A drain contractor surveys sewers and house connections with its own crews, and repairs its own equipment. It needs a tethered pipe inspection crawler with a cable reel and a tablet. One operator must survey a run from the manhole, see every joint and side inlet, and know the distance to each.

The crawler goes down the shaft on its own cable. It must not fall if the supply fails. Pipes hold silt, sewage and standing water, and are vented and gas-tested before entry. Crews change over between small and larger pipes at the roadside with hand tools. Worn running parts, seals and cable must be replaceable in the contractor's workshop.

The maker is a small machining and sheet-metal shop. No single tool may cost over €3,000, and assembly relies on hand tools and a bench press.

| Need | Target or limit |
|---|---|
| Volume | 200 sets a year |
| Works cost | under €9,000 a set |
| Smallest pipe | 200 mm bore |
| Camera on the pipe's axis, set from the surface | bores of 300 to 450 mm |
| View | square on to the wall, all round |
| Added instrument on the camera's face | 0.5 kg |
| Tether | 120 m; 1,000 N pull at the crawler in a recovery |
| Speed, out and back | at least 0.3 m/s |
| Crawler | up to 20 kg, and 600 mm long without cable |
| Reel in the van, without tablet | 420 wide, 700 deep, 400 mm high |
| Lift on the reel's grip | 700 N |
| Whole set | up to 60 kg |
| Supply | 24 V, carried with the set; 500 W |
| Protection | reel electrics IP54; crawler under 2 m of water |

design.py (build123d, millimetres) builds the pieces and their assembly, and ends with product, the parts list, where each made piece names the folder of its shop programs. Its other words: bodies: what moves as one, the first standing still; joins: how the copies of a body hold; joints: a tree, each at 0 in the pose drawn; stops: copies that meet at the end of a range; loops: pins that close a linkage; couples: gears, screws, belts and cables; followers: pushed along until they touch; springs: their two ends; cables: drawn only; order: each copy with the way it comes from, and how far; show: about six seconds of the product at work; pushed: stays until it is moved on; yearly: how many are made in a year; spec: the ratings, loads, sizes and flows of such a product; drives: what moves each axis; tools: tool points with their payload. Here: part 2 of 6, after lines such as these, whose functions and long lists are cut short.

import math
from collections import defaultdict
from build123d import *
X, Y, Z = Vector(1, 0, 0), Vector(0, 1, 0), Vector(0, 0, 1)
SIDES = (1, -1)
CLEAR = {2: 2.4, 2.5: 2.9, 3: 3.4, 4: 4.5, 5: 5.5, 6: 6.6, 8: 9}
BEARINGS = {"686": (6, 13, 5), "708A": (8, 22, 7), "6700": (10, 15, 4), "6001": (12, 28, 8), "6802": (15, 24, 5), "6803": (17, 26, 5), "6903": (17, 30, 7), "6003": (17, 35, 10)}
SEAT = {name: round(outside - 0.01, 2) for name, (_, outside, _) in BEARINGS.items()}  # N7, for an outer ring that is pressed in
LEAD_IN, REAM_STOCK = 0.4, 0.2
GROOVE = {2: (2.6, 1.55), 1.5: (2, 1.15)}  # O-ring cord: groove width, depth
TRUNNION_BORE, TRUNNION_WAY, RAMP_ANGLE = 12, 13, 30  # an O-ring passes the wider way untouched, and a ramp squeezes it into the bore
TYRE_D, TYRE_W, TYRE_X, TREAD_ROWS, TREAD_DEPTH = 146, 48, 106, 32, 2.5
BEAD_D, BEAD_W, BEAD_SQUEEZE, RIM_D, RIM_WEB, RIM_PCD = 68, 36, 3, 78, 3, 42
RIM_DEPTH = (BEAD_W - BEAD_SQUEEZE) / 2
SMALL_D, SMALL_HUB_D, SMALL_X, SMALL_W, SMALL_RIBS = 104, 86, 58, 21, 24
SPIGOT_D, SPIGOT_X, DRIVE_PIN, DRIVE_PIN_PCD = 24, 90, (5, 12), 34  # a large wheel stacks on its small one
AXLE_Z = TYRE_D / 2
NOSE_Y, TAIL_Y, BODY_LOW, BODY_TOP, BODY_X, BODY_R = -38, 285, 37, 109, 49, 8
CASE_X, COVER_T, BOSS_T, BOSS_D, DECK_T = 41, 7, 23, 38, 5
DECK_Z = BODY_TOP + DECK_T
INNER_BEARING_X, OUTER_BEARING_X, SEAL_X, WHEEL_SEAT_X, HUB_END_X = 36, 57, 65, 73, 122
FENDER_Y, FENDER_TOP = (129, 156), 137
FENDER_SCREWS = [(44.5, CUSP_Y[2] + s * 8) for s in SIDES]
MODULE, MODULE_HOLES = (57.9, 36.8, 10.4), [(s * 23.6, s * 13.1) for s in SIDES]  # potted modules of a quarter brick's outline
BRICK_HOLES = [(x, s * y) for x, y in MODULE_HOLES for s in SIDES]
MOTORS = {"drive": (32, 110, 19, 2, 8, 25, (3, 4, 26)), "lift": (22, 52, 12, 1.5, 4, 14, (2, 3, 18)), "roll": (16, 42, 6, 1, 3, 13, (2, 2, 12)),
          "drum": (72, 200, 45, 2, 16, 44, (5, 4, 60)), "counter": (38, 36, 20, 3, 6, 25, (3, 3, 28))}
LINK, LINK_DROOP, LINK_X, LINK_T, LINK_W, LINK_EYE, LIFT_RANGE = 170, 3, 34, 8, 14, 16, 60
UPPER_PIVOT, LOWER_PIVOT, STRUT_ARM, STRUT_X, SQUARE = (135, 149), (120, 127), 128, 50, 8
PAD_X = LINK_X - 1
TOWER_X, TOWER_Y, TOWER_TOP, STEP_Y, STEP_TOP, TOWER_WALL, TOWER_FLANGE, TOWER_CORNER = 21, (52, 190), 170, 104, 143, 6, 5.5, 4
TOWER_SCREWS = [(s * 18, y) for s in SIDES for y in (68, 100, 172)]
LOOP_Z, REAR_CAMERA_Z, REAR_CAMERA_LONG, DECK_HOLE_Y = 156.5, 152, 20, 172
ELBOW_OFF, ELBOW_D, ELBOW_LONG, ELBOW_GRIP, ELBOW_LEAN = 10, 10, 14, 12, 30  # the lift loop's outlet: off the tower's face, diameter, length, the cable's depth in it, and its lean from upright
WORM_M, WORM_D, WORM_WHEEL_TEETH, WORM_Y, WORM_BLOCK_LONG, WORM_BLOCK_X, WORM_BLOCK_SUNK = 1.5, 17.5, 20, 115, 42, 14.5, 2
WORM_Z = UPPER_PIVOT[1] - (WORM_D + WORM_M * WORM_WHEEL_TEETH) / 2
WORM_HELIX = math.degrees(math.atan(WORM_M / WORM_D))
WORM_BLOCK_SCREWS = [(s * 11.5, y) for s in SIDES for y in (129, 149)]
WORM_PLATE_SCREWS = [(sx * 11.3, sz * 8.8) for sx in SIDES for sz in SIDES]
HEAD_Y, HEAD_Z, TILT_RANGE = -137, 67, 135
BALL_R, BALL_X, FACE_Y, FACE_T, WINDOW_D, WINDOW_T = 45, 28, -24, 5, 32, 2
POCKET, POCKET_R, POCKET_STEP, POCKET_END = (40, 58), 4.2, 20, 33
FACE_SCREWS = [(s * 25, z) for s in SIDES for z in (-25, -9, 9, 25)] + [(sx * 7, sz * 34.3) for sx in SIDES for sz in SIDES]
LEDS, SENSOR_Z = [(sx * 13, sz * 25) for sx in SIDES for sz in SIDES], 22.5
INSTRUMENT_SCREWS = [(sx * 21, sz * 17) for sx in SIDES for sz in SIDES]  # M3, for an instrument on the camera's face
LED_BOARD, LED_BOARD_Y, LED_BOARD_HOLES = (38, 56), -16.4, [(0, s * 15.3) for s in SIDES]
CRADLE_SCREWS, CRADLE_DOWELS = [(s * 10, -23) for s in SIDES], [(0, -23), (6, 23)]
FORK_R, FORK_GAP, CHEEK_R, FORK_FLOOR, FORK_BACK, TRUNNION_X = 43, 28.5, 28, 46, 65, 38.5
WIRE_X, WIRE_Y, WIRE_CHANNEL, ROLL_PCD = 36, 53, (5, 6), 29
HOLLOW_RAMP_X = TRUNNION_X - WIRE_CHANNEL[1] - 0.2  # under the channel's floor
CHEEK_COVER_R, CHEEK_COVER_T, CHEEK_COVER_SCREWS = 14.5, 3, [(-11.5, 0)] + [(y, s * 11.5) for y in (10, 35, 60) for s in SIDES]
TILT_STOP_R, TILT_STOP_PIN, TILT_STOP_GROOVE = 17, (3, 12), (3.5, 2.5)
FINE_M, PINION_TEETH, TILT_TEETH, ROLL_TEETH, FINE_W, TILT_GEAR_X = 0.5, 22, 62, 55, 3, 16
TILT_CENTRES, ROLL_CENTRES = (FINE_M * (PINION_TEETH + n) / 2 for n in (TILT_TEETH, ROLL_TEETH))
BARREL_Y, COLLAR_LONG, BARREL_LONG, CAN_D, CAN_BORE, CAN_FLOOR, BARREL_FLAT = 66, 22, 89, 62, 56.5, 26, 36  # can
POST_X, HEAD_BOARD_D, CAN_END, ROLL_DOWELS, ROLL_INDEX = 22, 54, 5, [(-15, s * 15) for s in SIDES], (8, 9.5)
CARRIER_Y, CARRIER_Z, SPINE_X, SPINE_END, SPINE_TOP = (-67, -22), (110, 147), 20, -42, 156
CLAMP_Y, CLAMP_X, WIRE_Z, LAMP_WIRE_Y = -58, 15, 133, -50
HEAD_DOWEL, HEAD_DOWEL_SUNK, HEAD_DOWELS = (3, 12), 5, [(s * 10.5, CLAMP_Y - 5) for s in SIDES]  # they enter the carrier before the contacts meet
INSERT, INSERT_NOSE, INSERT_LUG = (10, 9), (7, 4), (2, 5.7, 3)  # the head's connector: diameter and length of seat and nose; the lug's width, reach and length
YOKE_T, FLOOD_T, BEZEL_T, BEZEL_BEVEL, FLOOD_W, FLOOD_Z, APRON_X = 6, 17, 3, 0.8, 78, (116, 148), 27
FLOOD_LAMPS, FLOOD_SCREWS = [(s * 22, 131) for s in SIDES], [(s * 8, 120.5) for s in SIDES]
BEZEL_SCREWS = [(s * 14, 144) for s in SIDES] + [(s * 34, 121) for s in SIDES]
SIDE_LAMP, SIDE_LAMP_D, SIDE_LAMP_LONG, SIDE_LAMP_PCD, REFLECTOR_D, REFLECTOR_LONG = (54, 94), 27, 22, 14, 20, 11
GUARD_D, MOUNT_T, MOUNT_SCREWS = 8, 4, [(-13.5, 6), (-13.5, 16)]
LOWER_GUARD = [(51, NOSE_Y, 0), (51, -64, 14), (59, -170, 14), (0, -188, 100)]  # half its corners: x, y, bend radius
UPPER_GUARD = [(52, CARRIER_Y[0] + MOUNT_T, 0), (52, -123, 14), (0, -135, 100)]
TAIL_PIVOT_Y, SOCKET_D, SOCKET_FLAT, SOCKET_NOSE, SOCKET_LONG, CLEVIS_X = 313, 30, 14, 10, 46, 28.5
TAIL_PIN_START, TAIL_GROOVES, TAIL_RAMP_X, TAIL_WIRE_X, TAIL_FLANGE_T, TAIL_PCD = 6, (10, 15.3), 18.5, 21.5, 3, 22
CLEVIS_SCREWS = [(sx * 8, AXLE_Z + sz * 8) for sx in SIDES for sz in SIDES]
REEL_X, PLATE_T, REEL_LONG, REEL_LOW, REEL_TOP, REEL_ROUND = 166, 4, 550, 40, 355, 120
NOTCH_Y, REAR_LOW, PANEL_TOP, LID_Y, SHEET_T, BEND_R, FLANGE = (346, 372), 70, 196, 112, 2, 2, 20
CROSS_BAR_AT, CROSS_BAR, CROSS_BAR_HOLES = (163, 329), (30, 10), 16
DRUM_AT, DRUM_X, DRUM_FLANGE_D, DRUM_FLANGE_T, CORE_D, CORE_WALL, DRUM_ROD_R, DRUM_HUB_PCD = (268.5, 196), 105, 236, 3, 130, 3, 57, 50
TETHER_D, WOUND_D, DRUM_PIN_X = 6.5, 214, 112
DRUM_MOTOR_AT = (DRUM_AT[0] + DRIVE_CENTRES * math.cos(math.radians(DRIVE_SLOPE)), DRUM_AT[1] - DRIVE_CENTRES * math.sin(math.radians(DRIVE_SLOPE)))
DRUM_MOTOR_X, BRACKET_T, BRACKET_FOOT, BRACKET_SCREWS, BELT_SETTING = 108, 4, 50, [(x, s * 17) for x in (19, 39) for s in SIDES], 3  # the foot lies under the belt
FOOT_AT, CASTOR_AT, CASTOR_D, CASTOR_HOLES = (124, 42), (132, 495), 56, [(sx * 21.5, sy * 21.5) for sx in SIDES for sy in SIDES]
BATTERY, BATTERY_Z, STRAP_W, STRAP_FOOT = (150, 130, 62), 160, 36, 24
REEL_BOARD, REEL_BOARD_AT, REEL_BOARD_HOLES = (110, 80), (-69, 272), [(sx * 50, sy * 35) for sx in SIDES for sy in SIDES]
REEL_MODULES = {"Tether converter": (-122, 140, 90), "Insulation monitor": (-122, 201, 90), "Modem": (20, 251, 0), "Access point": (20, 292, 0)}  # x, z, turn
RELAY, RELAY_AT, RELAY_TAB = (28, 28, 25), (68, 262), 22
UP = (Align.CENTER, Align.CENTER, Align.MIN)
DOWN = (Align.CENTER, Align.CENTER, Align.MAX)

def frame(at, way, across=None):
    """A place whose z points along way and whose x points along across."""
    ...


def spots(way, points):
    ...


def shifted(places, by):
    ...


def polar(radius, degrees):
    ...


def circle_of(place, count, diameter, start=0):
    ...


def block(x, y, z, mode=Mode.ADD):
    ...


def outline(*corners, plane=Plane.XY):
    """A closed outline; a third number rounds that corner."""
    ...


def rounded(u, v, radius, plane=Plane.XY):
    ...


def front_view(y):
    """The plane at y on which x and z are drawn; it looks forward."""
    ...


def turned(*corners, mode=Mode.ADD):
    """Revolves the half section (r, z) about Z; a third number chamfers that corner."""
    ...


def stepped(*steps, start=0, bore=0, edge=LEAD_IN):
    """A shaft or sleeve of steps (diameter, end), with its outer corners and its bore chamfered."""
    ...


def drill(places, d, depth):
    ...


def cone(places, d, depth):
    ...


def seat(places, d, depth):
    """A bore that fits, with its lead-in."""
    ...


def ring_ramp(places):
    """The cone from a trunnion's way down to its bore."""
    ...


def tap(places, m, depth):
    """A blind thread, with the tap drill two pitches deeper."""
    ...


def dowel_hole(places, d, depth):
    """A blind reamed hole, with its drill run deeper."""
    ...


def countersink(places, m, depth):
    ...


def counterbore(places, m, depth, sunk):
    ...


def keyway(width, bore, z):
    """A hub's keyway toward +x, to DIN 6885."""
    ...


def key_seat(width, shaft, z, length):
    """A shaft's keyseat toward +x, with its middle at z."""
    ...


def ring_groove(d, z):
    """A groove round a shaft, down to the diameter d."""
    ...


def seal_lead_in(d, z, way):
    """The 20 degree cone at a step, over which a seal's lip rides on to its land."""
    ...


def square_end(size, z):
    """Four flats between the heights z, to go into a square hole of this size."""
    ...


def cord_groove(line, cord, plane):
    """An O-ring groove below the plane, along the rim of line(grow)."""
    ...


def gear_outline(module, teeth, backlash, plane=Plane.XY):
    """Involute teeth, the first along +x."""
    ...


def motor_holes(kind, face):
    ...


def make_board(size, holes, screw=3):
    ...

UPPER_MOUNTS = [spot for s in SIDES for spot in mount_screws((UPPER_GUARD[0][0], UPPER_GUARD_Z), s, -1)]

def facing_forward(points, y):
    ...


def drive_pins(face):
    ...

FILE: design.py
def make_wheel_hub():
    """z is the distance from the crawler's middle."""
    face = TYRE_X - RIM_WEB
    with BuildPart() as hub:
        stepped((44, face - 13), (52, face), (23.95, HUB_END_X), start=SMALL_X + SMALL_W, bore=CLEAR[5])
        back = frame((0, 0, SMALL_X + SMALL_W), -Z, X)
        seat([back], SPIGOT_D, SPIGOT_X + 1 - SMALL_X - SMALL_W)
        drill(drive_pins(back), DRIVE_PIN[0] + 0.2, 7.5)
        tap(circle_of(Pos(0, 0, face), 4, RIM_PCD, 45), 5, 9.2)
    return hub.part


def make_rim_half():
    lip = BEAD_W / 2 + 4
    with BuildPart() as rim:
        turned((12, 0, 0.4), (BEAD_D / 2, 0, 0.5), (BEAD_D / 2, RIM_DEPTH), (RIM_D / 2, RIM_DEPTH, 0.5), (RIM_D / 2, lip, 1.2), (31, lip, 1.5), (31, RIM_WEB), (12, RIM_WEB, 0.4))
        drill(circle_of(Pos(0, 0, RIM_WEB), 4, RIM_PCD, 45), CLEAR[5], RIM_WEB)
    return rim.part


def make_tyre():
    """Foam-filled, with rows of diamond blocks and shoulder lugs."""
    crown, half, arch, bead = TYRE_D / 2 - TREAD_DEPTH - 0.25, TYRE_W / 2, 75, 0.975 * BEAD_D / 2
    with BuildPart() as tyre:
        with BuildSketch(Plane.XZ):
            with BuildLine():
                shoulder = Vector(crown - arch, 0) + Vector(polar(arch, 13.5))
                ThreePointArc((shoulder.X, -shoulder.Y), (crown, 0), shoulder)
                for s in SIDES:
                    ThreePointArc((shoulder.X, s * shoulder.Y), (crown - 7, s * (half - 1.6)), (crown - 14, s * half))
                    ThreePointArc((crown - 14, s * half), (crown - 23, s * (half - 1.3)), (RIM_D / 2 + 0.3, s * BEAD_W / 2))
                Polyline((RIM_D / 2 + 0.3, BEAD_W / 2), (bead, BEAD_W / 2), (bead, -BEAD_W / 2), (RIM_D / 2 + 0.3, -BEAD_W / 2))
            make_face()
        revolve(axis=Axis.Z)
        diamond = extrude(outline((0, -5.7), (1.6, -5.2), (6.4, -0.6), (6.4, 0.6), (1.6, 5.2), (0, 5.7), (-1.6, 5.2), (-6.4, 0.6), (-6.4, -0.6), (-1.6, -5.2)), TREAD_DEPTH + 1.2, mode=Mode.PRIVATE)
        lug = extrude(outline((-3.6, 0), (0.5, -4.4), (4, -4.4), (4, 4.4), (0.5, 4.4)), TREAD_DEPTH + 2, mode=Mode.PRIVATE)
        across = []
        for row in range(-2, 3):
            c, n = polar(1, 5.9 * row)
            across.append((row / 2, frame((crown - arch + (arch - 1.2) * c, 0, (arch - 1.2) * n), (c, 0, n), (-n, 0, c)) * diamond))
        c, n = polar(1, 42)
        across += [(0.5, frame((crown - 6.6, 0, s * (half - 5.2)), (c, 0, s * n), (-n, 0, s * c)) * lug) for s in SIDES]
        add([Rot(0, 0, 360 * (k + stagger) / TREAD_ROWS) * knob for stagger, knob in across for k in range(TREAD_ROWS)], clean=False)
    return tyre.part


# ---------------------------------------------------------------- lift
def along_link(pivot, distance):
    """The point of a folded link at a distance from its rear pivot, in y and z."""
    run, drop = polar(distance, LINK_DROOP)
    return pivot[0] - run, pivot[1] - drop


UPPER_FRONT, LOWER_FRONT, STRUT_FRONT = along_link(UPPER_PIVOT, LINK), along_link(LOWER_PIVOT, LINK), along_link(UPPER_PIVOT, STRUT_ARM)
STRUT_LONG = math.dist(LOWER_PIVOT, STRUT_FRONT)


def tower_seal_line(grow):
    out = 2.3 + grow
    return rounded((-TOWER_X - out, TOWER_X + out), (TOWER_Y[0] - out, TOWER_Y[1] + out), 4 + out)


def make_lift_tower():
    inner, (front, back) = TOWER_X - TOWER_WALL, TOWER_Y
    with BuildPart() as tower:
        extrude(outline((front, DECK_Z), (back, DECK_Z), (back, TOWER_TOP), (STEP_Y, TOWER_TOP), (STEP_Y, STEP_TOP), (front, STEP_TOP), plane=Plane.YZ), TOWER_X, both=True)
        chamfer(tower.edges().filter_by(Axis.Y).group_by(Axis.Z)[-1], 2)
        for s in SIDES:
            extrude(outline((s * TOWER_X, STEP_Y), (s * (TOWER_X - TOWER_CORNER), STEP_Y), (s * TOWER_X, STEP_Y + TOWER_CORNER), plane=Plane.XY.offset(STEP_TOP)), TOWER_TOP - STEP_TOP, dir=Z, mode=Mode.SUBTRACT)
        extrude(rounded((-TOWER_X - TOWER_FLANGE, TOWER_X + TOWER_FLANGE), (front - TOWER_FLANGE, back + TOWER_FLANGE), 8, Plane.XY.offset(DECK_Z)), 5)
        # the pads that carry the links
        (uy, uz), (ly, _) = UPPER_PIVOT, LOWER_PIVOT
        extrude(outline((ly - 8, DECK_Z), (ly + 8.5, DECK_Z), (ly + 8.5, uz - 11), (uy + 13, uz - 11, 3), (uy + 13, uz + 13, 12), (uy - 13, uz + 13, 12), (ly - 8, uz - 14), plane=Plane.YZ), PAD_X, both=True)
        extrude(rounded((-inner, inner), (front + TOWER_WALL, back - TOWER_WALL), 6.5), STEP_TOP - 3, mode=Mode.SUBTRACT)
        extrude(rounded((-inner, inner), (STEP_Y + TOWER_WALL, back - TOWER_WALL), 6.5), TOWER_TOP - 3, mode=Mode.SUBTRACT)
        for s in SIDES:
            shaft = [frame((s * PAD_X, *UPPER_PIVOT), X * s)]
            seat(shaft, 19, 5.3)
            drill(shaft, 16, PAD_X)
            tap([frame((s * PAD_X, *LOWER_PIVOT), X * s)], 5, 11)
        tap(spots(-Z, [(*spot, DECK_Z) for spot in TOWER_SCREWS]), 3, 8)
        drill([frame((0, STEP_Y, LOOP_Z), -Y)], 12.2, TOWER_WALL)
        drill([frame((0, back, REAR_CAMERA_Z), Y)], 12.2, TOWER_WALL)
        cord_groove(lambda grow: Pos(0, -sum(TOWER_Y)) * tower_seal_line(grow), 2, Plane((0, 0, DECK_Z), X, -Z))
    return tower.part


LOOP_PLACE = frame((0, STEP_Y, LOOP_Z), -Y, X)
LOOP_OUTLET = Rot(0, 0, ELBOW_LEAN) * frame((0, ELBOW_LONG, ELBOW_OFF), Y)


def make_loop_connector():
    """Its elbow leads the loop up and aside, clear of the motor can that rises past the tower's front."""
    with BuildPart() as connector:
        stepped((12, 0), (13, 16), start=-10)
        block((-12, 12), (-10, 10), (0, 2))
        with Locations(LOOP_OUTLET):
            Cylinder(ELBOW_D / 2, ELBOW_LONG, align=DOWN)
        drill([LOOP_OUTLET], 7.1, ELBOW_GRIP)
    return connector.part


def make_rear_camera():
    """It is turned upright, then a nut inside draws its flange on to an O-ring."""
    with BuildPart() as camera:
        stepped((10.5, -10), (12, 0), (28, 7), start=-REAR_CAMERA_LONG)
        turned((9, 0), (11, 0), (11, GROOVE[1.5][1]), (9, GROOVE[1.5][1]), mode=Mode.SUBTRACT)
        drill([Pos(0, 0, 7)], 11, 1)
        drill(circle_of(Pos(0, 0, 7), 2, 19), 5, 0.8)
    return camera.part


def make_fender():
    """Shields the lower pivot and the gas spring from behind."""
    wide = BODY_X + COVER_T - 1
    with BuildPart() as fender:
        extrude(outline((LINK_X, DECK_Z), (wide, DECK_Z), (wide, FENDER_TOP - 13), (wide - 13, FENDER_TOP), (LINK_X, FENDER_TOP), plane=front_view(FENDER_Y[1])), FENDER_Y[1] - FENDER_Y[0])
        counterbore(spots(Z, [(*spot, FENDER_TOP) for spot in FENDER_SCREWS]), 4, FENDER_TOP - DECK_Z, FENDER_TOP - DECK_Z - 8)
    return fender.part


WORM_FRAME = frame((0, WORM_Y, WORM_Z), Y, Z)
WORM_THREAD, WORM_SCREW_Z, WORM_ROOT, WORM_TIP, WORM_NECK, WORM_BEARINGS = (12, 29), 9.4, WORM_D / 2 - 1.25 * WORM_M, 1.05, 12, (0, 33)
WORM_LEAD = math.pi * WORM_M
WORM_BEVEL = 3.5  # the thread's ends are bevelled down to its root, so that it runs out without a feather edge
WORM_FIRST = UPPER_PIVOT[0] - WORM_Y - 3 * WORM_LEAD  # a groove lies on top, under the wheel's middle


def make_worm_block():
    low = DECK_Z - WORM_BLOCK_SUNK
    with BuildPart() as housing:
        block((-WORM_BLOCK_X, WORM_BLOCK_X), (WORM_Y, WORM_Y + WORM_BLOCK_LONG), (low, WORM_Z + 13))
        mouth = [frame((0, WORM_Y, WORM_Z), -Y)]
        seat(mouth, BEARINGS["708A"][1], WORM_BEARINGS[1] + BEARINGS["708A"][2])
        drill(mouth, 17, WORM_BLOCK_LONG)
        extrude(rounded((-7.5, 7.5), (UPPER_PIVOT[0] - 13.5, UPPER_PIVOT[0] + 13.5), 2.2, Plane.XY.offset(WORM_Z)), 20, mode=Mode.SUBTRACT)
        tap(spots(-Y, [(x, WORM_Y, WORM_Z + z) for x, z in WORM_PLATE_SCREWS]), 3, 6)
        tap(spots(-Z, [(*spot, low) for spot in WORM_BLOCK_SCREWS]), 3, 5.8)
    return housing.part


def make_lift_motor_plate():
    """z runs aft from the motor's face."""
    with BuildPart() as plate:
        extrude(rounded((-12, 12), (-WORM_BLOCK_X, WORM_BLOCK_X), 2), 3)
        seat([Pos(0, 0, 3)], MOTORS["lift"][2], 3)
        countersink(motor_holes("lift", Pos(0, 0, 3)), 2, 3)
        drill([Pos(z, x, 3) for x, z in WORM_PLATE_SCREWS], CLEAR[3], 3)
    return plate.part


def make_worm():
    tip, foot, flare = WORM_D / 2 + WORM_M + 0.2, WORM_D / 2 + WORM_M - WORM_BEVEL, math.tan(math.radians(20))
    journal, rear = BEARINGS["708A"][2], WORM_BEARINGS[1]
    with BuildPart() as worm:
        stepped((7.99, journal), (WORM_NECK, WORM_THREAD[0]), (WORM_D + 2 * WORM_M, WORM_THREAD[1]), (WORM_NECK, rear - 0.05), (7.99, rear + journal), start=0.3)
        for end, way in zip(WORM_THREAD, SIDES):
            turned((foot, end), (tip, end), (tip, end + way * (tip - foot)), mode=Mode.SUBTRACT)
        wide = WORM_TIP / 2 + (tip - WORM_ROOT) * flare
        gap = outline((WORM_ROOT, -WORM_TIP / 2), (tip, -wide), (tip, wide), (WORM_ROOT, WORM_TIP / 2), plane=Plane.XZ)
        one_turn = Solid.sweep(gap, Wire([Edge.make_helix(WORM_LEAD, WORM_LEAD, WORM_D / 2)]), is_frenet=True)
        for k in range(6):
            add(Pos(0, 0, WORM_FIRST + k * WORM_LEAD) * one_turn, mode=Mode.SUBTRACT)
        drill([Rot(180, 0, 0)], MOTORS["lift"][4], 13)
        drill([frame((8, 0, WORM_SCREW_Z), X)], 3, 8)
    return worm.part


WHEEL_FACE, WHEEL_HUB_END, WORM_BACKLASH, CLUTCH = 6, TOWER_X - TOWER_WALL - 0.1, 0.12, (14, 16, 18)  # a tolerance ring in the bore slips before the teeth yield
CLUTCH_END, LIFT_JOURNAL, LIFT_NOSE, LIFT_RAMP = 1 - WHEEL_FACE + CLUTCH[2], 12, 10.5, 1.6


def make_worm_wheel():
    twist = math.degrees(2 * WHEEL_FACE * math.tan(math.radians(WORM_HELIX)) / (WORM_M * WORM_WHEEL_TEETH / 2))
    with BuildPart() as wheel:
        start = Rot(0, 0, -twist / 2) * gear_outline(WORM_M, WORM_WHEEL_TEETH, WORM_BACKLASH, Plane.XY.offset(-WHEEL_FACE)).face()
        add(Solid.extrude_linear_with_rotation(start, (0, 0, 0), (0, 0, 2 * WHEEL_FACE), twist))
        stepped((20, WHEEL_HUB_END), start=WHEEL_FACE - 1)
        seat([Pos(0, 0, WHEEL_HUB_END)], CLUTCH[0], WHEEL_FACE + WHEEL_HUB_END)
        seat([frame((0, 0, -WHEEL_FACE), -Z)], CLUTCH[1], WHEEL_FACE + CLUTCH_END)
    return wheel.part


def make_lift_shaft():
    """Only the thick middle, which lies between the bushes, touches the tolerance ring. Cones lead it into the ring, and the seals' lips on to the journals."""
    end, middle, journal, nose = LINK_X + LINK_T - 1.2, (CLUTCH[0] - 0.03) / 2, (LIFT_JOURNAL - 0.03) / 2, LIFT_NOSE / 2
    half = [(middle, WHEEL_HUB_END - 1), (middle - 0.3, WHEEL_HUB_END), (journal, WHEEL_HUB_END), (journal, LINK_X - LIFT_RAMP), (nose, LINK_X), (nose, end, LEAD_IN), (0, end)]
    with BuildPart() as shaft:
        turned(*[(r, -z, *edge) for r, z, *edge in half[::-1]], *half)
        for s in SIDES:
            square_end(SQUARE, (s * LINK_X, s * end))
            tap([frame((0, 0, s * end), Z * s)], 5, 11)
    return shaft.part


def make_potentiometer_case():
    with BuildPart() as case:
        extrude(rounded((-14, 10), (-11, 11), 4), 6)
        drill([Pos(0, 0, 6)], CLUTCH[0] + 3.1, 6)
    return case.part


def link(rear_eye):
    """x runs forward from the rear pivot."""
    with BuildSketch() as bar:
        with Locations((LINK / 2, 0)):
            Rectangle(LINK, LINK_W)
        Circle(rear_eye / 2)
        with Locations((LINK, 0)):
            Circle(LINK_EYE / 2)
        fillet([v for v in bar.vertices() if abs(abs(v.Y) - LINK_W / 2) < 1e-3], 8)
    extrude(bar.sketch, LINK_T)
    drill([Pos(LINK, 0, LINK_T)], 8, LINK_T)


def make_upper_link():
    with BuildPart() as bar:
        link(20)
        with BuildSketch():
            Rectangle(SQUARE, SQUARE, rotation=-LINK_DROOP)
        extrude(amount=LINK_T, mode=Mode.SUBTRACT)
        drill([Pos(STRUT_ARM, 0, LINK_T)], 5, LINK_T)
    return bar.part


def make_lower_link():
    with BuildPart() as bar:
        link(LINK_EYE)
        drill([Pos(0, 0, LINK_T)], 8, LINK_T)
    return bar.part


def strut_eye(z):
    with Locations(frame((0, 0, z), X)):
        Cylinder(6, 6)
        Cylinder(3.05, 6, mode=Mode.SUBTRACT)


def make_gas_spring_tube():
    with BuildPart() as tube:
        stepped((5, 14), (12, 88), start=4, edge=0.8)
        strut_eye(0)
        drill([Pos(0, 0, 88)], 4.06, 70)
    return tube.part


def make_gas_spring_rod():
    with BuildPart() as rod:
        stepped((4, -12), (5.5, -4), start=-84, edge=0.2)
        strut_eye(0)
    return rod.part


# ---------------------------------------------------------------- carrier, lamps and guards
FOOT_Z, YOKE_Y = HEAD_Z + BARREL_FLAT, CARRIER_Y[0] - YOKE_T
FLOOD_Y, CLAMP_SUNK = YOKE_Y - FLOOD_T, 11


def insert_lug(face, play, mode):
    """The lug that clocks a connector insert, or its notch: below the face, toward its x."""
    wide, reach, long = INSERT_LUG
    with BuildSketch(Plane(face)) as lug:
        with Locations((reach / 2, 0)):
            SlotOverall(reach + 2 * play, wide + play)
    extrude(lug.sketch, -long - 2 * play, mode=mode)


def insert_seat(face):
    drill([face], *INSERT)
    insert_lug(face, 0.1, Mode.SUBTRACT)


def make_head_connector(male):
    """The joint face lies on z = 0; the plug's nose enters the socket."""
    (d, long), (nose, high) = INSERT, INSERT_NOSE
    with BuildPart() as insert:
        stepped((d - 0.1, 0), *[(nose, high)] * male, start=-long, edge=0.3)
        insert_lug(Pos(), 0, Mode.ADD)
        if not male:
            seat([Pos()], nose + 0.2, high + 0.2)
    return insert.part


HEAD_JOINT = frame((0, CLAMP_Y, FOOT_Z), -Z, Y)


def make_carrier():
    (front, back), (low, top) = CARRIER_Y, CARRIER_Z
    with BuildPart() as carrier:
        extrude(outline((front, low), (back, low), (back, top, 4), (front, top), plane=Plane.YZ), PAD_X, both=True)
        block((-SPINE_X, SPINE_X), (front, SPINE_END), (FOOT_Z, SPINE_TOP))
        for s in SIDES:
            tap(spots(X * s, [(s * PAD_X, *UPPER_FRONT), (s * PAD_X, *LOWER_FRONT)]), 5, 11)
        counterbore(spots(Z, [(s * CLAMP_X, CLAMP_Y, SPINE_TOP) for s in SIDES]), 4, SPINE_TOP - FOOT_Z, CLAMP_SUNK)
        tap(spots(-Y, [(x, front, z) for x, z in FLOOD_SCREWS]), 4, 8.2)
        # cable ways: from the gland to the lamps, and down to the head's plug
        drill([frame((0, back, WIRE_Z), Y)], 8, back - front)
        tap([frame((0, back, WIRE_Z), Y)], 12, 9)
        drill([frame((0, front, WIRE_Z), -Y)], 13, GROOVE[1.5][1])
        drill([frame((s * PAD_X, LAMP_WIRE_Y, WIRE_Z), X * s) for s in SIDES], 4, PAD_X)
        drill([HEAD_JOINT], 8, WIRE_Z - FOOT_Z)
        insert_seat(HEAD_JOINT)
        drill([HEAD_JOINT], 15, GROOVE[1.5][1])
        dowels, slip = spots(-Z, [(*spot, FOOT_Z) for spot in HEAD_DOWELS]), HEAD_DOWEL[0] + 0.1
        seat(dowels, slip, HEAD_DOWEL[1] - HEAD_DOWEL_SUNK + 1)
    return carrier.part


def flood_outline(plane, apron):
    low, top = FLOOD_Z
    half, saddle = FLOOD_W / 2, FORK_R + 2
    with BuildSketch(plane) as shape:
        with BuildLine():
            Polyline((-half, low + 14), (-half, low), (half, low), (half, low + 14))
            ThreePointArc((half, low + 14), (half - 4.2, low + 22.6), (half - 13, top - 3))
            ThreePointArc((half - 13, top - 3), (0, top), (13 - half, top - 3))
            ThreePointArc((13 - half, top - 3), (4.2 - half, low + 22.6), (-half, low + 14))
        make_face()
        if apron:
            add(outline((-APRON_X, HEAD_Z), (APRON_X, HEAD_Z), (APRON_X, low + 1), (-APRON_X, low + 1)))
            fillet([v for v in shape.vertices() if abs(abs(v.X) - APRON_X) < 1e-3 and abs(v.Y - low) < 1e-3], 3.2)
            with Locations((0, HEAD_Z)):
                Circle(saddle, mode=Mode.SUBTRACT)
    return shape.sketch


def lamp_wire_slot(grow):
    with BuildSketch() as slot:
        with Locations((0, FLOOD_LAMPS[0][1])):
            SlotOverall(2 * FLOOD_LAMPS[0][0] + 7 + 2 * grow, 7 + 2 * grow)
    return slot.sketch


def flood_seal_line(grow):
    return lamp_wire_slot(2.6 + grow)

def make_flood_housing():
    with BuildPart() as housing:
        extrude(flood_outline(front_view(YOKE_Y), True), FLOOD_T)
        lamps = spots(-Y, [(x, FLOOD_Y, z) for x, z in FLOOD_LAMPS])
        drill(lamps, REFLECTOR_D + 0.1, REFLECTOR_LONG + 2)
        drill(lamps, 4, FLOOD_T)
        extrude(front_view(YOKE_Y) * lamp_wire_slot(0), 3, dir=-Y, mode=Mode.SUBTRACT)
        cord_groove(flood_seal_line, 1.5, front_view(YOKE_Y - GROOVE[1.5][1]))
        counterbore(spots(-Y, [(x, FLOOD_Y, z) for x, z in FLOOD_SCREWS]), 4, FLOOD_T, 5)
        tap(spots(-Y, [(x, FLOOD_Y, z) for x, z in BEZEL_SCREWS]), 2, 6)
    return housing.part


def make_flood_bezel():
    face = FLOOD_Y - BEZEL_T
    with BuildPart() as bezel:
        extrude(flood_outline(front_view(FLOOD_Y), False), BEZEL_T - BEZEL_BEVEL)
        extrude(bezel.faces().sort_by(Axis.Y)[0], BEZEL_BEVEL, taper=45)
        lamps = spots(-Y, [(x, face, z) for x, z in FLOOD_LAMPS])
        drill(lamps, REFLECTOR_D - 1.5, BEZEL_T)
        cone(lamps, REFLECTOR_D + 1.5, 1.5)
        countersink(spots(-Y, [(x, face, z) for x, z in BEZEL_SCREWS]), 2, BEZEL_T)
    return bezel.part


def side_lamp(s, y):
    return frame((s * SIDE_LAMP[0], y, SIDE_LAMP[1]), -Y, Z)


def make_lamp_yoke():
    lx, lz = SIDE_LAMP
    half = [(24, 144, 8), (43.5, 127, 3), (43.5, 109, 3), (lx + 12, lz + 12, 11), (lx + 12, lz - 12, 11), (30, lz - 12)]
    with BuildPart() as yoke:
        with BuildSketch(front_view(CARRIER_Y[0])):
            add(outline(*half[::-1], *[(-x, *rest) for x, *rest in half]))
            with Locations((0, HEAD_Z)):
                Circle(FORK_R + 2, mode=Mode.SUBTRACT)
        extrude(amount=YOKE_T)
        drill(spots(-Y, [(x, YOKE_Y, z) for x, z in FLOOD_SCREWS]), CLEAR[4], YOKE_T)
        drill(spots(-Y, [(x, YOKE_Y, z) for x, z in UPPER_MOUNTS]), 4, YOKE_T)
        drill([frame((0, YOKE_Y, WIRE_Z - 1), -Y)], 7, YOKE_T)
        for s in SIDES:
            drill(circle_of(side_lamp(s, YOKE_Y), 2, SIDE_LAMP_PCD), CLEAR[3], YOKE_T)
            drill([side_lamp(s, YOKE_Y)], 4.5, YOKE_T)
    return yoke.part


def make_side_lamp_housing():
    floor, r = SIDE_LAMP_LONG - REFLECTOR_LONG - 3, REFLECTOR_D / 2 + 0.05
    with BuildPart() as housing:
        turned((2, 0), (SIDE_LAMP_D / 2, 0, 0.5), (SIDE_LAMP_D / 2, SIDE_LAMP_LONG, 0.8), (r, SIDE_LAMP_LONG, 0.9), (r, floor), (2, floor))
        tap(circle_of(Rot(180, 0, 0), 2, SIDE_LAMP_PCD), 3, 5)
    return housing.part


def make_reflector_lamp():
    with BuildPart() as lamp:
        r = REFLECTOR_D / 2
        turned((0, 0), (r, 0), (r, REFLECTOR_LONG), (r - 0.8, REFLECTOR_LONG), (r - 3, 6), (3.2, 3), (2.2, 3), (1.5, 4.5), (0, 5))
    return lamp.part


def guard_corners(half):
    return half + [(-x, y, r) for x, y, r in half[-2::-1]]


def guard(half):
    corners = guard_corners(half)
    with BuildLine() as path:
        FilletPolyline(*[corner[:2] for corner in corners], radius=[corner[2] for corner in corners[1:-1]])
    with BuildSketch(Plane(corners[0][:2], Z, Y)) as rod:
        Circle(GUARD_D / 2)
    sweep(rod.sketch, path.wire())


def make_lower_guard():
    with BuildPart() as rod:
        guard(LOWER_GUARD)
    return rod.part


def make_upper_guard():
    with BuildPart() as rod:
        guard(UPPER_GUARD)
    return rod.part


def make_guard_mount():
    """The rod's end stands at the origin."""
    (x, low), (_, high) = MOUNT_SCREWS
    with BuildPart() as mount:
        extrude(outline((x - 4.3, low - 8, 4), (6.5, -9, 6), (6.5, 4, 6), (x + 3, high + 4.5, 4), (x - 4.3, high + 4.5, 4)), MOUNT_T)
        drill([Pos(0, 0, MOUNT_T)], GUARD_D + 0.2, MOUNT_T)
        drill([Pos(*spot, MOUNT_T) for spot in MOUNT_SCREWS], CLEAR[4], MOUNT_T)
    return mount.part


# ---------------------------------------------------------------- camera head
BALL_FRONT = FACE_Y + FACE_T


def ball_slice(front, back):
    """The ball between two planes across the lens axis, cut flat for the fork."""
    rim = lambda y: (math.sqrt(BALL_R**2 - y**2), y)
    with BuildSketch() as section:
        with BuildLine():
            ThreePointArc(rim(front), rim((front + back) / 2), rim(back))
            Polyline(*([rim(back)] if back < BALL_R else []), (0, back), (0, front), rim(front))
        make_face()
    revolve(section.sketch, Axis.Y)
    for s in SIDES:
        block((s * BALL_X, s * 50), (-50, 50), (-50, 50), Mode.SUBTRACT)


def pocket_outline(grow, plane=Plane.XY):
    return rounded(*[(-size / 2 - grow, size / 2 + grow) for size in POCKET], POCKET_R + grow, plane)


def face_seal_line(grow):
    return pocket_outline(1.7 + grow)


def make_lens_housing():
    with BuildPart() as ball:
        ball_slice(BALL_FRONT, BALL_R)
        extrude(pocket_outline(0, plane=front_view(POCKET_STEP)), BALL_R, mode=Mode.SUBTRACT)
        extrude(rounded((-POCKET[0] / 2, POCKET[0] / 2), (-17, 17), 6.5, front_view(POCKET_END)), BALL_R, mode=Mode.SUBTRACT)
        cord_groove(face_seal_line, 1.5, front_view(BALL_FRONT))
        tap(spots(-Y, [(x, BALL_FRONT, z) for x, z in FACE_SCREWS]), 2, 5)
        tap(spots(-Y, [(x, POCKET_STEP, z) for x, z in CRADLE_SCREWS]), 3, 5.8)
        dowel_hole(facing_forward(CRADLE_DOWELS, POCKET_STEP), 4, 4)
        # the ends of this groove meet the fork's stop pin; the tilt finds its zero there, before an instrument goes on
        wide, deep = TILT_STOP_GROOVE
        sweep_angle = TILT_RANGE - math.degrees((wide - TILT_STOP_PIN[0]) / 2 / TILT_STOP_R)
        with BuildSketch(Plane.YZ.offset(BALL_X)) as groove:
            SlotArc(Edge.make_three_point_arc(*[polar(TILT_STOP_R, k * sweep_angle) for k in (-1, 0, 1)]), wide)
        extrude(groove.sketch, deep, dir=-X, mode=Mode.SUBTRACT)
        for s in SIDES:
            pivot = [frame((s * BALL_X, 0, 0), X * s)]
            seat(pivot, 18, 3)
            drill(pivot, SEAT["6700"], 7.2)
            drill(pivot, 13, 10)
    return ball.part


def make_face_plate():
    with BuildPart() as plate:
        ball_slice(FACE_Y, BALL_FRONT)
        middle = [frame((0, FACE_Y, 0), -Y)]
        # water presses each glass on to its shoulder
        drill(middle, WINDOW_D + 0.1, WINDOW_T + 0.2)
        drill(middle, WINDOW_D - 5, FACE_T)
        drill([frame((0, BALL_FRONT, 0), Y)], WINDOW_D + 3, 1)
        lamps = spots(-Y, [(x, FACE_Y, z) for x, z in LEDS])
        drill(lamps, 6, FACE_T)
        drill(lamps, 10.1, 2.5)
        drill([frame((0, FACE_Y, SENSOR_Z), -Y)], 5.1, 3.3)
        drill([frame((0, FACE_Y, SENSOR_Z), -Y)], 4, FACE_T)
        counterbore(spots(-Y, [(x, FACE_Y, z) for x, z in FACE_SCREWS]), 2, FACE_T, 3)
        tap(spots(-Y, [(x, FACE_Y, z) for x, z in INSTRUMENT_SCREWS]), 3, 3)  # blind, so that the head stays tight
    return plate.part


ZOOM, ZOOM_Y, LENS_D, TILT_MOTOR, TILT_MOTOR_X = (26, 29), (-6, POCKET_END - 0.1), 24, (28, 12, 10), 10.5
ZOOM_SCREWS, ZOOM_THREAD, ZOOM_GRIP = spots(-Z, [(s * 3, y, -ZOOM[1] / 2) for s in SIDES for y in (-2, 11)]), 4, 3  # M2, in the module's underside


def make_zoom_camera():
    with BuildPart() as camera:
        block((-ZOOM[0] / 2, ZOOM[0] / 2), ZOOM_Y, (-ZOOM[1] / 2, ZOOM[1] / 2))
        with Locations(frame((0, ZOOM_Y[0], 0), -Y)):
            Cylinder(LENS_D / 2, 13, align=UP)
        cone([frame((0, ZOOM_Y[0] - 13, 0), -Y)], LENS_D - 4, 3)
        drill(ZOOM_SCREWS, 2, ZOOM_THREAD)
    return camera.part


def make_camera_cradle():
    """Holds the zoom camera, the tilt motor and the LED board."""
    _, wide, high = TILT_MOTOR
    with BuildPart() as cradle:
        extrude(pocket_outline(-0.4, plane=front_view(POCKET_STEP)), POCKET_STEP - LED_BOARD_Y)
        block((TILT_GEAR_X - 0.5, 30), (-30, 30), (-30, 30), Mode.SUBTRACT)
        block((-ZOOM[0] / 2 - 0.2, ZOOM[0] / 2 + 0.2), (ZOOM_Y[0] - 0.1, 30), (-ZOOM[1] / 2, ZOOM[1] / 2 + 0.4), Mode.SUBTRACT)
        # the camera is screwed down on the pocket's floor
        floor = (POCKET[1] - ZOOM[1]) / 2
        counterbore(shifted(ZOOM_SCREWS, floor), 2, floor, floor - ZOOM_GRIP)
        front = frame((0, LED_BOARD_Y, 0), -Y, X)
        drill([front], LENS_D + 0.5, 12)
        block((-30, TILT_MOTOR_X), (-wide / 2 - 0.3, wide / 2 + 0.3), (TILT_CENTRES - high / 2 - 0.3, 30), Mode.SUBTRACT)
        # the motor's pilot and the two dowels are reamed in one jig, and set the gears' centres
        drill([frame((TILT_GEAR_X, 0, TILT_CENTRES), X)], 4, TILT_GEAR_X - TILT_MOTOR_X)
        dowel_hole(spots(Y, [(x, POCKET_STEP, z) for x, z in CRADLE_DOWELS]), 4, 4.5)
        block((TILT_MOTOR_X + 1.3, 30), (-5, 5), (ZOOM[1] / 2 + 1.5, 30), Mode.SUBTRACT)
        # the wires' way from the trunnion to the board
        block((-30, -ZOOM[0] / 2), (ZOOM_Y[0], 7), (-8, 8), Mode.SUBTRACT)
        block((-30, -ZOOM[0] / 2 - 2), (-30, 0), (-8, TILT_CENTRES + 2), Mode.SUBTRACT)
        block((-30, -11.5), (-30, ZOOM_Y[0] - 2), (-24, TILT_CENTRES + 2), Mode.SUBTRACT)
        block((-30, 0), (-30, ZOOM_Y[0] - 2), (-8, 8), Mode.SUBTRACT)  # it opens into the lens bore between blunt edges
        counterbore([front * Pos(*spot) for spot in CRADLE_SCREWS], 3, 40, POCKET_STEP - LED_BOARD_Y - 5)
        drill([front * Pos(*spot) for spot in LED_BOARD_HOLES], 1.6, 7)
    return cradle.part


def make_tilt_motor_case():
    with BuildPart() as case:
        Box(TILT_MOTOR[2], TILT_MOTOR[1], TILT_MOTOR[0], align=DOWN)
        Cylinder(1.99, 1.2, align=UP)
        drill([Pos(0, 0, 1.2)], 3.06, 7.25)
    return case.part


def make_tilt_motor_shaft():
    with BuildPart() as shaft:
        stepped((2.98, 8.5), start=-6, edge=0.2)
        block((1, 3), (-3, 3), (1, 9), Mode.SUBTRACT)
    return shaft.part


def make_tapping_screw():
    with BuildPart() as screw:
        stepped((2.2, 0), (4, 1.6), start=-6.5, edge=0.3)
    return screw.part


def make_led_board():
    with BuildPart() as board:
        add(make_board(LED_BOARD, LED_BOARD_HOLES, 2.2))
        drill([Pos(0, 0, 1.6)], LENS_D + 0.6, 1.6)
    return board.part


FINE_BACKLASH, PINION_HUB = 0.08, 4


def make_pinion():
    with BuildPart() as pinion:
        extrude(gear_outline(FINE_M, PINION_TEETH, FINE_BACKLASH, Plane.XY.offset(PINION_HUB)), FINE_W)
        Cylinder(4, PINION_HUB, align=UP)
        drill([Pos(0, 0, PINION_HUB + FINE_W)], 3, 10)
        drill([frame((5, 0, PINION_HUB / 2), X)], 2, 5)
    return pinion.part


TRUNNION_SQUARE, TRUNNION_HEAD = 7, (18, 14, 3)  # the head's diameter, width across its flats and height


def make_tilt_gear():
    with BuildPart() as gear:
        extrude(gear_outline(FINE_M, TILT_TEETH, FINE_BACKLASH), FINE_W)
        Box(TRUNNION_SQUARE, TRUNNION_SQUARE, 3 * FINE_W, mode=Mode.SUBTRACT)
    return gear.part


TRUNNION_STEP, TRUNNION_GROOVE = BALL_X - 3.15, (FORK_GAP + 0.9, FORK_GAP + 2.9)


def make_trunnion():
    """Carries the tilt gear, and is held from turning by its head's flats; z is the distance from the head's middle."""
    square, (d, across, high) = TILT_GEAR_X + FINE_W + 0.05, TRUNNION_HEAD
    with BuildPart() as pin:
        stepped((9.4, square), (9.99, TRUNNION_STEP), (11.98, TRUNNION_X - high), (d, TRUNNION_X), start=TILT_GEAR_X - 0.1, edge=0.3)
        seal_lead_in(12, TRUNNION_STEP, 1)
        ring_groove(9.7, TRUNNION_GROOVE)
        square_end(TRUNNION_SQUARE, (0, square))
        Box(across - 0.04, 2 * d, 2 * TRUNNION_X, align=UP, mode=Mode.INTERSECT)
        tap([Pos(0, 0, TRUNNION_X)], 4, 6)  # for drawing it out
    return pin.part


def make_hollow_trunnion():
    """Pressed into the cheek; the leads lie in its slot toward +x and go straight through it."""
    (wide, deep), head = WIRE_CHANNEL, (TRUNNION_WAY + 0.02) / 2
    with BuildPart() as pin:
        stepped((9.99, TRUNNION_STEP), (11.98, TRUNNION_X), start=POCKET[0] / 2, bore=6, edge=0.3)
        turned((5, HOLLOW_RAMP_X), (head, HOLLOW_RAMP_X, 0.3), (head, TRUNNION_X, 0.3), (5, TRUNNION_X))
        seal_lead_in(12, TRUNNION_STEP, 1)
        ring_groove(9.7, TRUNNION_GROOVE)
        block((0, 10), (-wide / 2, wide / 2), (TRUNNION_X - deep, TRUNNION_X), Mode.SUBTRACT)
    return pin.part


def cheek(s, x):
    return frame((s * x, 0, 0), X * s, Y)


def cheek_cover_outline(grow, back):
    """x runs aft from the tilt axis."""
    with BuildSketch() as shape:
        Circle(CHEEK_COVER_R + grow)
        Rectangle(back, 2 * (CHEEK_COVER_R + grow), align=(Align.MIN, Align.CENTER))
    return shape.sketch


def cheek_seal_line(grow):
    long = WIRE_Y - 2.5
    with BuildSketch() as line:
        with Locations((long / 2, 0)):
            SlotCenterToCenter(long, 17 + 2 * grow)
    return line.sketch


def make_cheek_cover():
    with BuildPart() as cover:
        extrude(cheek_cover_outline(0, FORK_BACK - 1), CHEEK_COVER_T)
        countersink([Pos(*spot, CHEEK_COVER_T) for spot in CHEEK_COVER_SCREWS], 2, CHEEK_COVER_T)
    return cover.part


def make_fork():
    with BuildPart() as fork:
        with BuildSketch():
            with BuildLine():
                Polyline((33, -CHEEK_R - 1), (0, -CHEEK_R - 1), (0, FORK_BACK), (FORK_R - 1, FORK_BACK), (FORK_R, FORK_BACK - 1), (FORK_R, -4))
                TangentArc((FORK_R, -4), (33, -CHEEK_R - 1), tangent=(0, -1))
            make_face()
        revolve(axis=Axis.Y)
        with BuildSketch(Plane.YZ):
            add(outline((-60, -60), (FORK_FLOOR, -60), (FORK_FLOOR, 60), (-60, 60)))
            add(outline((0, -CHEEK_R), (FORK_FLOOR, -CHEEK_R, 6.5), (FORK_FLOOR, -70), (70, -70), (70, 70), (FORK_FLOOR, 70), (FORK_FLOOR, CHEEK_R, 6.5), (0, CHEEK_R)), mode=Mode.SUBTRACT)
            Circle(CHEEK_R, mode=Mode.SUBTRACT)
        extrude(amount=60, both=True, mode=Mode.SUBTRACT)
        extrude(rounded((-FORK_GAP, FORK_GAP), (-60, FORK_FLOOR), 8.5), 60, both=True, mode=Mode.SUBTRACT)
        for flat in [cheek(s, TRUNNION_X) for s in SIDES]:
            extrude(Plane(flat) * cheek_cover_outline(0.3, FORK_BACK), 10, mode=Mode.SUBTRACT)
            drill([flat], TRUNNION_BORE, 12)
            tap([flat * Pos(*spot) for spot in CHEEK_COVER_SCREWS], 2, 5.6)
        d, across, high = TRUNNION_HEAD
        extrude(rounded((-across / 2, across / 2), (-d / 2 - 2, d / 2 + 2), 4.2, Plane(cheek(1, TRUNNION_X))), -high, mode=Mode.SUBTRACT)
        drill([cheek(-1, TRUNNION_X)], TRUNNION_WAY, TRUNNION_X - HOLLOW_RAMP_X)
        cone([cheek(-1, TRUNNION_X)], TRUNNION_WAY + 0.6, 0.3)
        ring_ramp([cheek(1, TRUNNION_X - high), cheek(-1, HOLLOW_RAMP_X)])
        drill([cheek(1, FORK_R) * Pos(TILT_STOP_R, 0)], TILT_STOP_PIN[0], FORK_R - FORK_GAP)
        back = frame((0, FORK_BACK, 0), Y, X)
        seat([back], 38, 4)
        drill([back], 10, FORK_BACK - WIRE_Y + 4)
        drill(shifted([back], -4), 18, GROOVE[1.5][1])
        tap(circle_of(back * Pos(0, 0, -4), 4, ROLL_PCD, 45), 3, 7)
        # the leads come out through a cross hole and are laid in an open channel, under a sealed cover
        floor, (wide, deep) = Plane(cheek(-1, TRUNNION_X)), WIRE_CHANNEL
        block((-FORK_R, deep - TRUNNION_X), (0, WIRE_Y), (-wide / 2, wide / 2), Mode.SUBTRACT)
        drill([frame((-FORK_R, WIRE_Y, 0), -X)], 7, FORK_R)
        cord_groove(cheek_seal_line, 1.5, floor)
    return fork.part


ROLL_BEARINGS, ROLL_GEAR_Z, ROLL_KEY = (6, 19), (24, 35), (30.5, 8)  # from the barrel's face


def make_roll_shaft():
    """z runs aft from the barrel's face."""
    end = ROLL_GEAR_Z[1]
    with BuildPart() as shaft:
        stepped((37.97, -1), (20, ROLL_BEARINGS[0]), (16.99, ROLL_GEAR_Z[0] - 0.2), (13.98, end), (13.4, end + 1.1), (13.98, end + 2.6), start=-5, bore=7, edge=0.3)
        seal_lead_in(20, ROLL_BEARINGS[0], -1)
        key_seat(3, 14, *ROLL_KEY)
        countersink(circle_of(Pos(0, 0, -1), 4, ROLL_PCD, 45), 3, 4)
    return shaft.part


ROLL_TEETH_Z, ROLL_HUB_D, MAGNET = CAN_FLOOR + 1, 19.6, (3, 1)
MAGNET_SEAT = frame((-ROLL_HUB_D / 2, 0, ROLL_TEETH_Z + FINE_W + 2.3), -X)  # it passes the Hall switch once a turn


def make_roll_gear():
    with BuildPart() as gear:
        extrude(gear_outline(FINE_M, ROLL_TEETH, FINE_BACKLASH, Plane.XY.offset(ROLL_TEETH_Z)), FINE_W)
        stepped((ROLL_HUB_D, ROLL_GEAR_Z[1]), start=ROLL_GEAR_Z[0] + 0.05, edge=0.3)
        seat([Pos(0, 0, ROLL_GEAR_Z[1])], 14, 20)
        keyway(3, 14, (0, 40))
        drill([MAGNET_SEAT], MAGNET[0] + 0.1, MAGNET[1])
    return gear.part


def make_bearing_spacer():
    with BuildPart() as spacer:
        stepped((25.9, ROLL_BEARINGS[1] - ROLL_BEARINGS[0] - BEARINGS["6803"][2]), bore=22.5, edge=0.2)
    return spacer.part


CAN_THREAD, CAN_THREAD_Z, CAN_SEAL_Z = 58, (27.5, 33), COLLAR_LONG + 1.8
CLAMP_Z = CLAMP_Y - HEAD_Y - BARREL_Y
BARREL_JOINT, BARREL_DOWELS = frame((BARREL_FLAT, 0, CLAMP_Z), X, Z), spots(X, [(BARREL_FLAT, x, y - HEAD_Y - BARREL_Y) for x, y in HEAD_DOWELS])


def make_barrel():
    """z runs aft from its face, x is up."""
    seats, r, (start, end) = SEAT["6803"] / 2, CAN_THREAD / 2, CAN_THREAD_Z
    with BuildPart() as barrel:
        stepped((2 * FORK_R, COLLAR_LONG), (CAN_THREAD + 0.9, CAN_SEAL_Z - 1), (CAN_THREAD - 1.3, CAN_SEAL_Z + 1), (CAN_THREAD + 0.9, start - 1.5), (CAN_THREAD - 1.6, start), (CAN_THREAD, end), edge=0.8)
        turned((0, 0), (15.4, 0), (15, 0.4), (15, 5.3), (seats, 5.3, 0.3), (seats, ROLL_GEAR_Z[0]), (11.5, ROLL_GEAR_Z[0]), (11.5, CAN_FLOOR), (r - 3, CAN_FLOOR), (r - 3, end), (0, end), mode=Mode.SUBTRACT)
        block((BARREL_FLAT, 50), (-50, 50), (-1, 50), Mode.SUBTRACT)
        tap(spots(X, [(BARREL_FLAT, s * CLAMP_X, CLAMP_Z) for s in SIDES]), 4, 9.2)
        drill([BARREL_JOINT], 8.5, 17)
        insert_seat(BARREL_JOINT)
        dowel_hole(BARREL_DOWELS, HEAD_DOWEL[0], HEAD_DOWEL_SUNK)
        drill([Pos(POST_X, 0, CAN_FLOOR)], 7, CAN_FLOOR - CLAMP_Z)
        tap([Pos(0, s * POST_X, CAN_FLOOR) for s in SIDES], 3, 6)
        dowel_hole([Pos(*spot, CAN_FLOOR) for spot in ROLL_DOWELS], 4, 5)
    return barrel.part


def make_motor_can():
    """Screws on to the barrel; z as the barrel's."""
    r, (start, end) = CAN_THREAD / 2, CAN_THREAD_Z
    with BuildPart() as can:
        turned((0, BARREL_LONG), (CAN_D / 2, BARREL_LONG, 1.5), (CAN_D / 2, COLLAR_LONG), (r + 0.5, COLLAR_LONG, 0.4), (r + 0.5, start), (r, start), (r, end), (r + 0.15, end), (r + 0.15, end + 2.5),
               (CAN_BORE / 2, end + 2.5), (CAN_BORE / 2, BARREL_LONG - CAN_END), (0, BARREL_LONG - CAN_END))
        drill([Pos(0, 0, BARREL_LONG)], 8, CAN_END)  # for the valve through which the head is leak-tested and filled with dry gas
    return can.part


def make_roll_motor_plate():
    with BuildPart() as plate:
        Cylinder(CAN_BORE / 2 - 0.25, 3, align=UP)
        drill([Pos(0, 0, 3)], 12.6, 3)
        drill([Pos(-ROLL_CENTRES, 0, 3)], MOTORS["roll"][2], 3)
        countersink(motor_holes("roll", frame((-ROLL_CENTRES, 0, 0), -Z, -X)), 2, 3)
        drill([Pos(0, s * POST_X, 3) for s in SIDES], CLEAR[3], 3)
        drill([Pos(POST_X - 1, 0, 3)], 9, 3)
        drill([Pos(*spot, 3) for spot in ROLL_DOWELS], 4, 3)
        drill([Pos(*ROLL_INDEX, 3)], 3.1, 3)
    return plate.part


HEAD_BOARD_EDGE = -9.5


def make_head_board():
    with BuildPart() as board:
        Cylinder(HEAD_BOARD_D / 2, 1.6, align=UP)
        block((-HEAD_BOARD_D, HEAD_BOARD_EDGE), (-30, 30), (0, 2), Mode.SUBTRACT)
        drill([Pos(0, s * POST_X, 1.6) for s in SIDES], 3.2, 1.6)
    return board.part


# ---------------------------------------------------------------- tail
def tail_pivot(s, x):
    """Its x points forward, along the wires' way."""
    return frame((s * x, TAIL_PIVOT_Y, AXLE_Z), X * s, -Y)


def make_tail_clevis():
    r, base = SOCKET_D / 2, TAIL_Y + 9
    with BuildPart() as clevis:
        extrude(outline((TAIL_Y, AXLE_Z - r - 6), (TAIL_PIVOT_Y + 17, AXLE_Z - r - 6, 2), (TAIL_PIVOT_Y + 17, AXLE_Z + 20, 16), (TAIL_Y, AXLE_Z + 20), plane=Plane.YZ), CLEVIS_X, both=True)
        # the socket lies on the low web, and stands against the high one
        gap = (-SOCKET_FLAT - 0.2, SOCKET_FLAT + 0.2)
        extrude(rounded(gap, (TAIL_PIVOT_Y - r, 400), 4.2, Plane.XY.offset(AXLE_Z - r)), 50, mode=Mode.SUBTRACT)
        extrude(rounded(gap, (base, TAIL_PIVOT_Y + 12), 4.2), AXLE_Z + 14, mode=Mode.SUBTRACT)
        for s in SIDES:
            drill([tail_pivot(s, CLEVIS_X)], TRUNNION_WAY + 3.8, GROOVE[1.5][1])
            drill([tail_pivot(s, CLEVIS_X)], TRUNNION_BORE, CLEVIS_X)
            # the leads' hole opens into the wider way, ahead of the ramp
            seat([tail_pivot(s, CLEVIS_X - GROOVE[1.5][1])], TRUNNION_WAY, CLEVIS_X - GROOVE[1.5][1] - TAIL_RAMP_X)
            ring_ramp([tail_pivot(s, TAIL_RAMP_X)])
            tap(circle_of(tail_pivot(s, CLEVIS_X), 3, TAIL_PCD, 60), 3, 6.2)
        counterbore(spots(Y, [(x, base + 2, z) for x, z in CLEVIS_SCREWS]), 4, 11, 6.2)
        way = [frame((TAIL_WIRE_X, TAIL_Y, AXLE_Z), -Y)]
        drill(way, 5.5, TAIL_PIVOT_Y - TAIL_Y)
        drill(way, 10, GROOVE[1.5][1])
    return clevis.part


def make_tail_trunnion():
    """z is the distance from the crawler's middle. The leads run through it, so that they only twist when the tail swings."""
    lands = [step for start in TAIL_GROOVES for step in ((11.97, start), (9.7, start + GROOVE[1.5][0]))]
    with BuildPart() as pin:
        stepped(*lands, (11.97, TAIL_RAMP_X), (TRUNNION_WAY - 0.03, CLEVIS_X), (30, CLEVIS_X + TAIL_FLANGE_T), start=TAIL_PIN_START, edge=0.3)
        seal_lead_in(TRUNNION_WAY - 0.03, TAIL_RAMP_X, 1)
        # they are turned in through its open end, which is plugged afterwards
        drill([Pos(0, 0, CLEVIS_X + TAIL_FLANGE_T)], 6, CLEVIS_X + TAIL_FLANGE_T)
        tap([Pos(0, 0, CLEVIS_X + TAIL_FLANGE_T)], 8, 7)
        drill([frame((7, 0, TAIL_WIRE_X), X)], 5, 7)
        countersink(circle_of(Pos(0, 0, CLEVIS_X + TAIL_FLANGE_T), 3, TAIL_PCD, 60), 3, TAIL_FLANGE_T)
    return pin.part


SOCKET_END, PLUG_IN, RING_THREAD = SOCKET_LONG - SOCKET_NOSE, 16, 24
PLUG_NOSE = PLUG_IN - 0.3  # it stays off the socket's floor, so that only the collar seats
SOCKET_INSERT = (13, 10)  # diameter and length of its seat: it passes under the key
PLUG_KEY, PLUG_KEY_Z, PLUG_KEY_R = (2, 4), -12.5, 6.7  # a pin in the socket and a slot in the plug let them mate one way only
POTTING, PLUG_SEAL_D, PLUG_SEAL, PLUG_NECK = [(5.5, 0), (5.5, 3), (4.5, 20)], 8, (20, 26), (30, 42)


def make_tail_socket():
    """z runs aft from the pivot."""
    with BuildPart() as socket:
        stepped((SOCKET_D, SOCKET_END - 14), (21.6, SOCKET_END - 11), (RING_THREAD, SOCKET_END), start=-SOCKET_NOSE, edge=0.6)
        seat([Pos(0, 0, SOCKET_END)], 16, PLUG_IN)
        drill([Pos(0, 0, SOCKET_END - PLUG_IN)], *SOCKET_INSERT)
        drill([Pos(0, 0, SOCKET_END)], 8, SOCKET_END)
        drill([frame((0, SOCKET_D / 2, SOCKET_END + PLUG_KEY_Z), Y)], PLUG_KEY[0], SOCKET_D / 2)
        for s in SIDES:
            block((s * SOCKET_FLAT, s * 20), (-20, 20), (-20, 40), Mode.SUBTRACT)
            drill([frame((s * SOCKET_FLAT, 0, 0), X * s)], 12, SOCKET_FLAT)
            cone([frame((s * SOCKET_FLAT, 0, 0), X * s)], 13.6, 0.8)
    return socket.part


def make_tether_plug():
    """z runs aft from the socket's end. The tether's aramid is splayed and potted in a cone that tightens under pull; behind it a sleeve seals on the jacket."""
    r, slot = PLUG_SEAL_D / 2, PLUG_KEY[0] / 2 + 0.1
    with BuildPart() as plug:
        stepped((15.95, -6), (13.7, -4), (15.95, 0), (21, 3), (16, PLUG_NECK[0]), (10, PLUG_NECK[1]), start=-PLUG_NOSE, bore=7, edge=0.3)
        turned((0, -PLUG_IN), (POTTING[0][0], -PLUG_IN), *POTTING[1:], (r, PLUG_SEAL[0]), (r, PLUG_SEAL[1]), (0, PLUG_SEAL[1]), mode=Mode.SUBTRACT)
        extrude(rounded((-slot, slot), (-PLUG_IN - 3, PLUG_KEY_Z + 1.5), slot - 0.05, front_view(PLUG_KEY_R - 0.2)), -5, mode=Mode.SUBTRACT)
    return plug.part


def make_potting():
    with BuildPart() as resin:
        turned((TETHER_D / 2, 0), *POTTING, (TETHER_D / 2, POTTING[-1][1]))
    return resin.part


def make_lock_ring():
    r = RING_THREAD / 2
    with BuildPart() as ring:
        turned((r, -10), (15, -10, 0.8), (15, 7, 0.8), (8.15, 7), (8.15, 3), (r + 0.15, 3), (r + 0.15, -1), (r, -1))
    return ring.part


def make_spring_sleeve():
    with BuildPart() as sleeve:
        coils = [(6.5 - 0.6 * (k % 2), k) for k in range(91)]
        turned((4.96, 0), *coils, (4.96, 90))
    return sleeve.part


# ---------------------------------------------------------------- reel: case
PANELS = {  # place, size along its y, flanges
    "Front panel": (frame((0, 0, (REEL_LOW + PANEL_TOP) / 2), Y, X), PANEL_TOP - REEL_LOW, {0: FLANGE, 180: FLANGE, 90: FLANGE, 270: 14}),
    "Front floor": (Pos(0, (FLANGE + 1 + NOTCH_Y[0]) / 2, REEL_LOW), NOTCH_Y[0] - FLANGE - 1, {0: 26, 180: 26, 90: REAR_LOW - REEL_LOW - 1}),
    "Rear floor": (Pos(0, (NOTCH_Y[0] + REEL_LONG - FLANGE + 2) / 2, REAR_LOW), REEL_LONG - FLANGE - NOTCH_Y[0] - 4, {0: 41, 180: 41}),
    "Rear panel": (frame((0, REEL_LONG, (REAR_LOW + REEL_TOP - FLANGE - 1) / 2), -Y, X), REEL_TOP - FLANGE - 1 - REAR_LOW, {0: FLANGE, 180: FLANGE, 270: FLANGE}),
    "Lid": (frame((0, (LID_Y + REEL_LONG) / 2, REEL_TOP), -Z, X), REEL_LONG - LID_Y, {0: FLANGE, 180: FLANGE, 90: 24, 270: FLANGE}),
}
SLIP_RING_X, SLIP_RING_T, SLIP_RING_TAB = (-133, -117), 11, (DRUM_AT[0] + 44, DRUM_AT[1])
CROSS_BAR_SCREWS = [(CROSS_BAR_AT[0] + s * CROSS_BAR_HOLES / 2, CROSS_BAR_AT[1]) for s in SIDES]
CASTOR_SCREWS = [(s * CASTOR_AT[0] + x, CASTOR_AT[1] + y) for s in SIDES for x, y in CASTOR_HOLES]
STRAP_SCREWS = [(s * (BATTERY[0] / 2 + STRAP_FOOT - 8), BATTERY_Z) for s in SIDES]
MOTOR_FEET = [(DRUM_MOTOR_X + x, DRUM_MOTOR_AT[0] + y) for x, y in BRACKET_SCREWS]
REEL_BOARD_POSTS = [(REEL_BOARD_AT[0] + x, REEL_BOARD_AT[1] + z) for x, z in REEL_BOARD_HOLES]
RELAY_SCREW = (RELAY_AT[0], RELAY_AT[1] - RELAY_TAB)
REEL_MODULE_SCREWS = [tuple(Vector(x, z) + Vector(hole).rotate(Axis.Z, turn))[:2] for piece, (x, z, turn) in REEL_MODULES.items() if piece != "Tether converter" for hole in MODULE_HOLES]
SINK_AT, SINK_HOLES = REEL_MODULES["Tether converter"][:2], [(y, x) for x, y in BRICK_HOLES]
SINK_SCREWS = [(SINK_AT[0] + x, SINK_AT[1] + z) for x, z in SINK_HOLES]
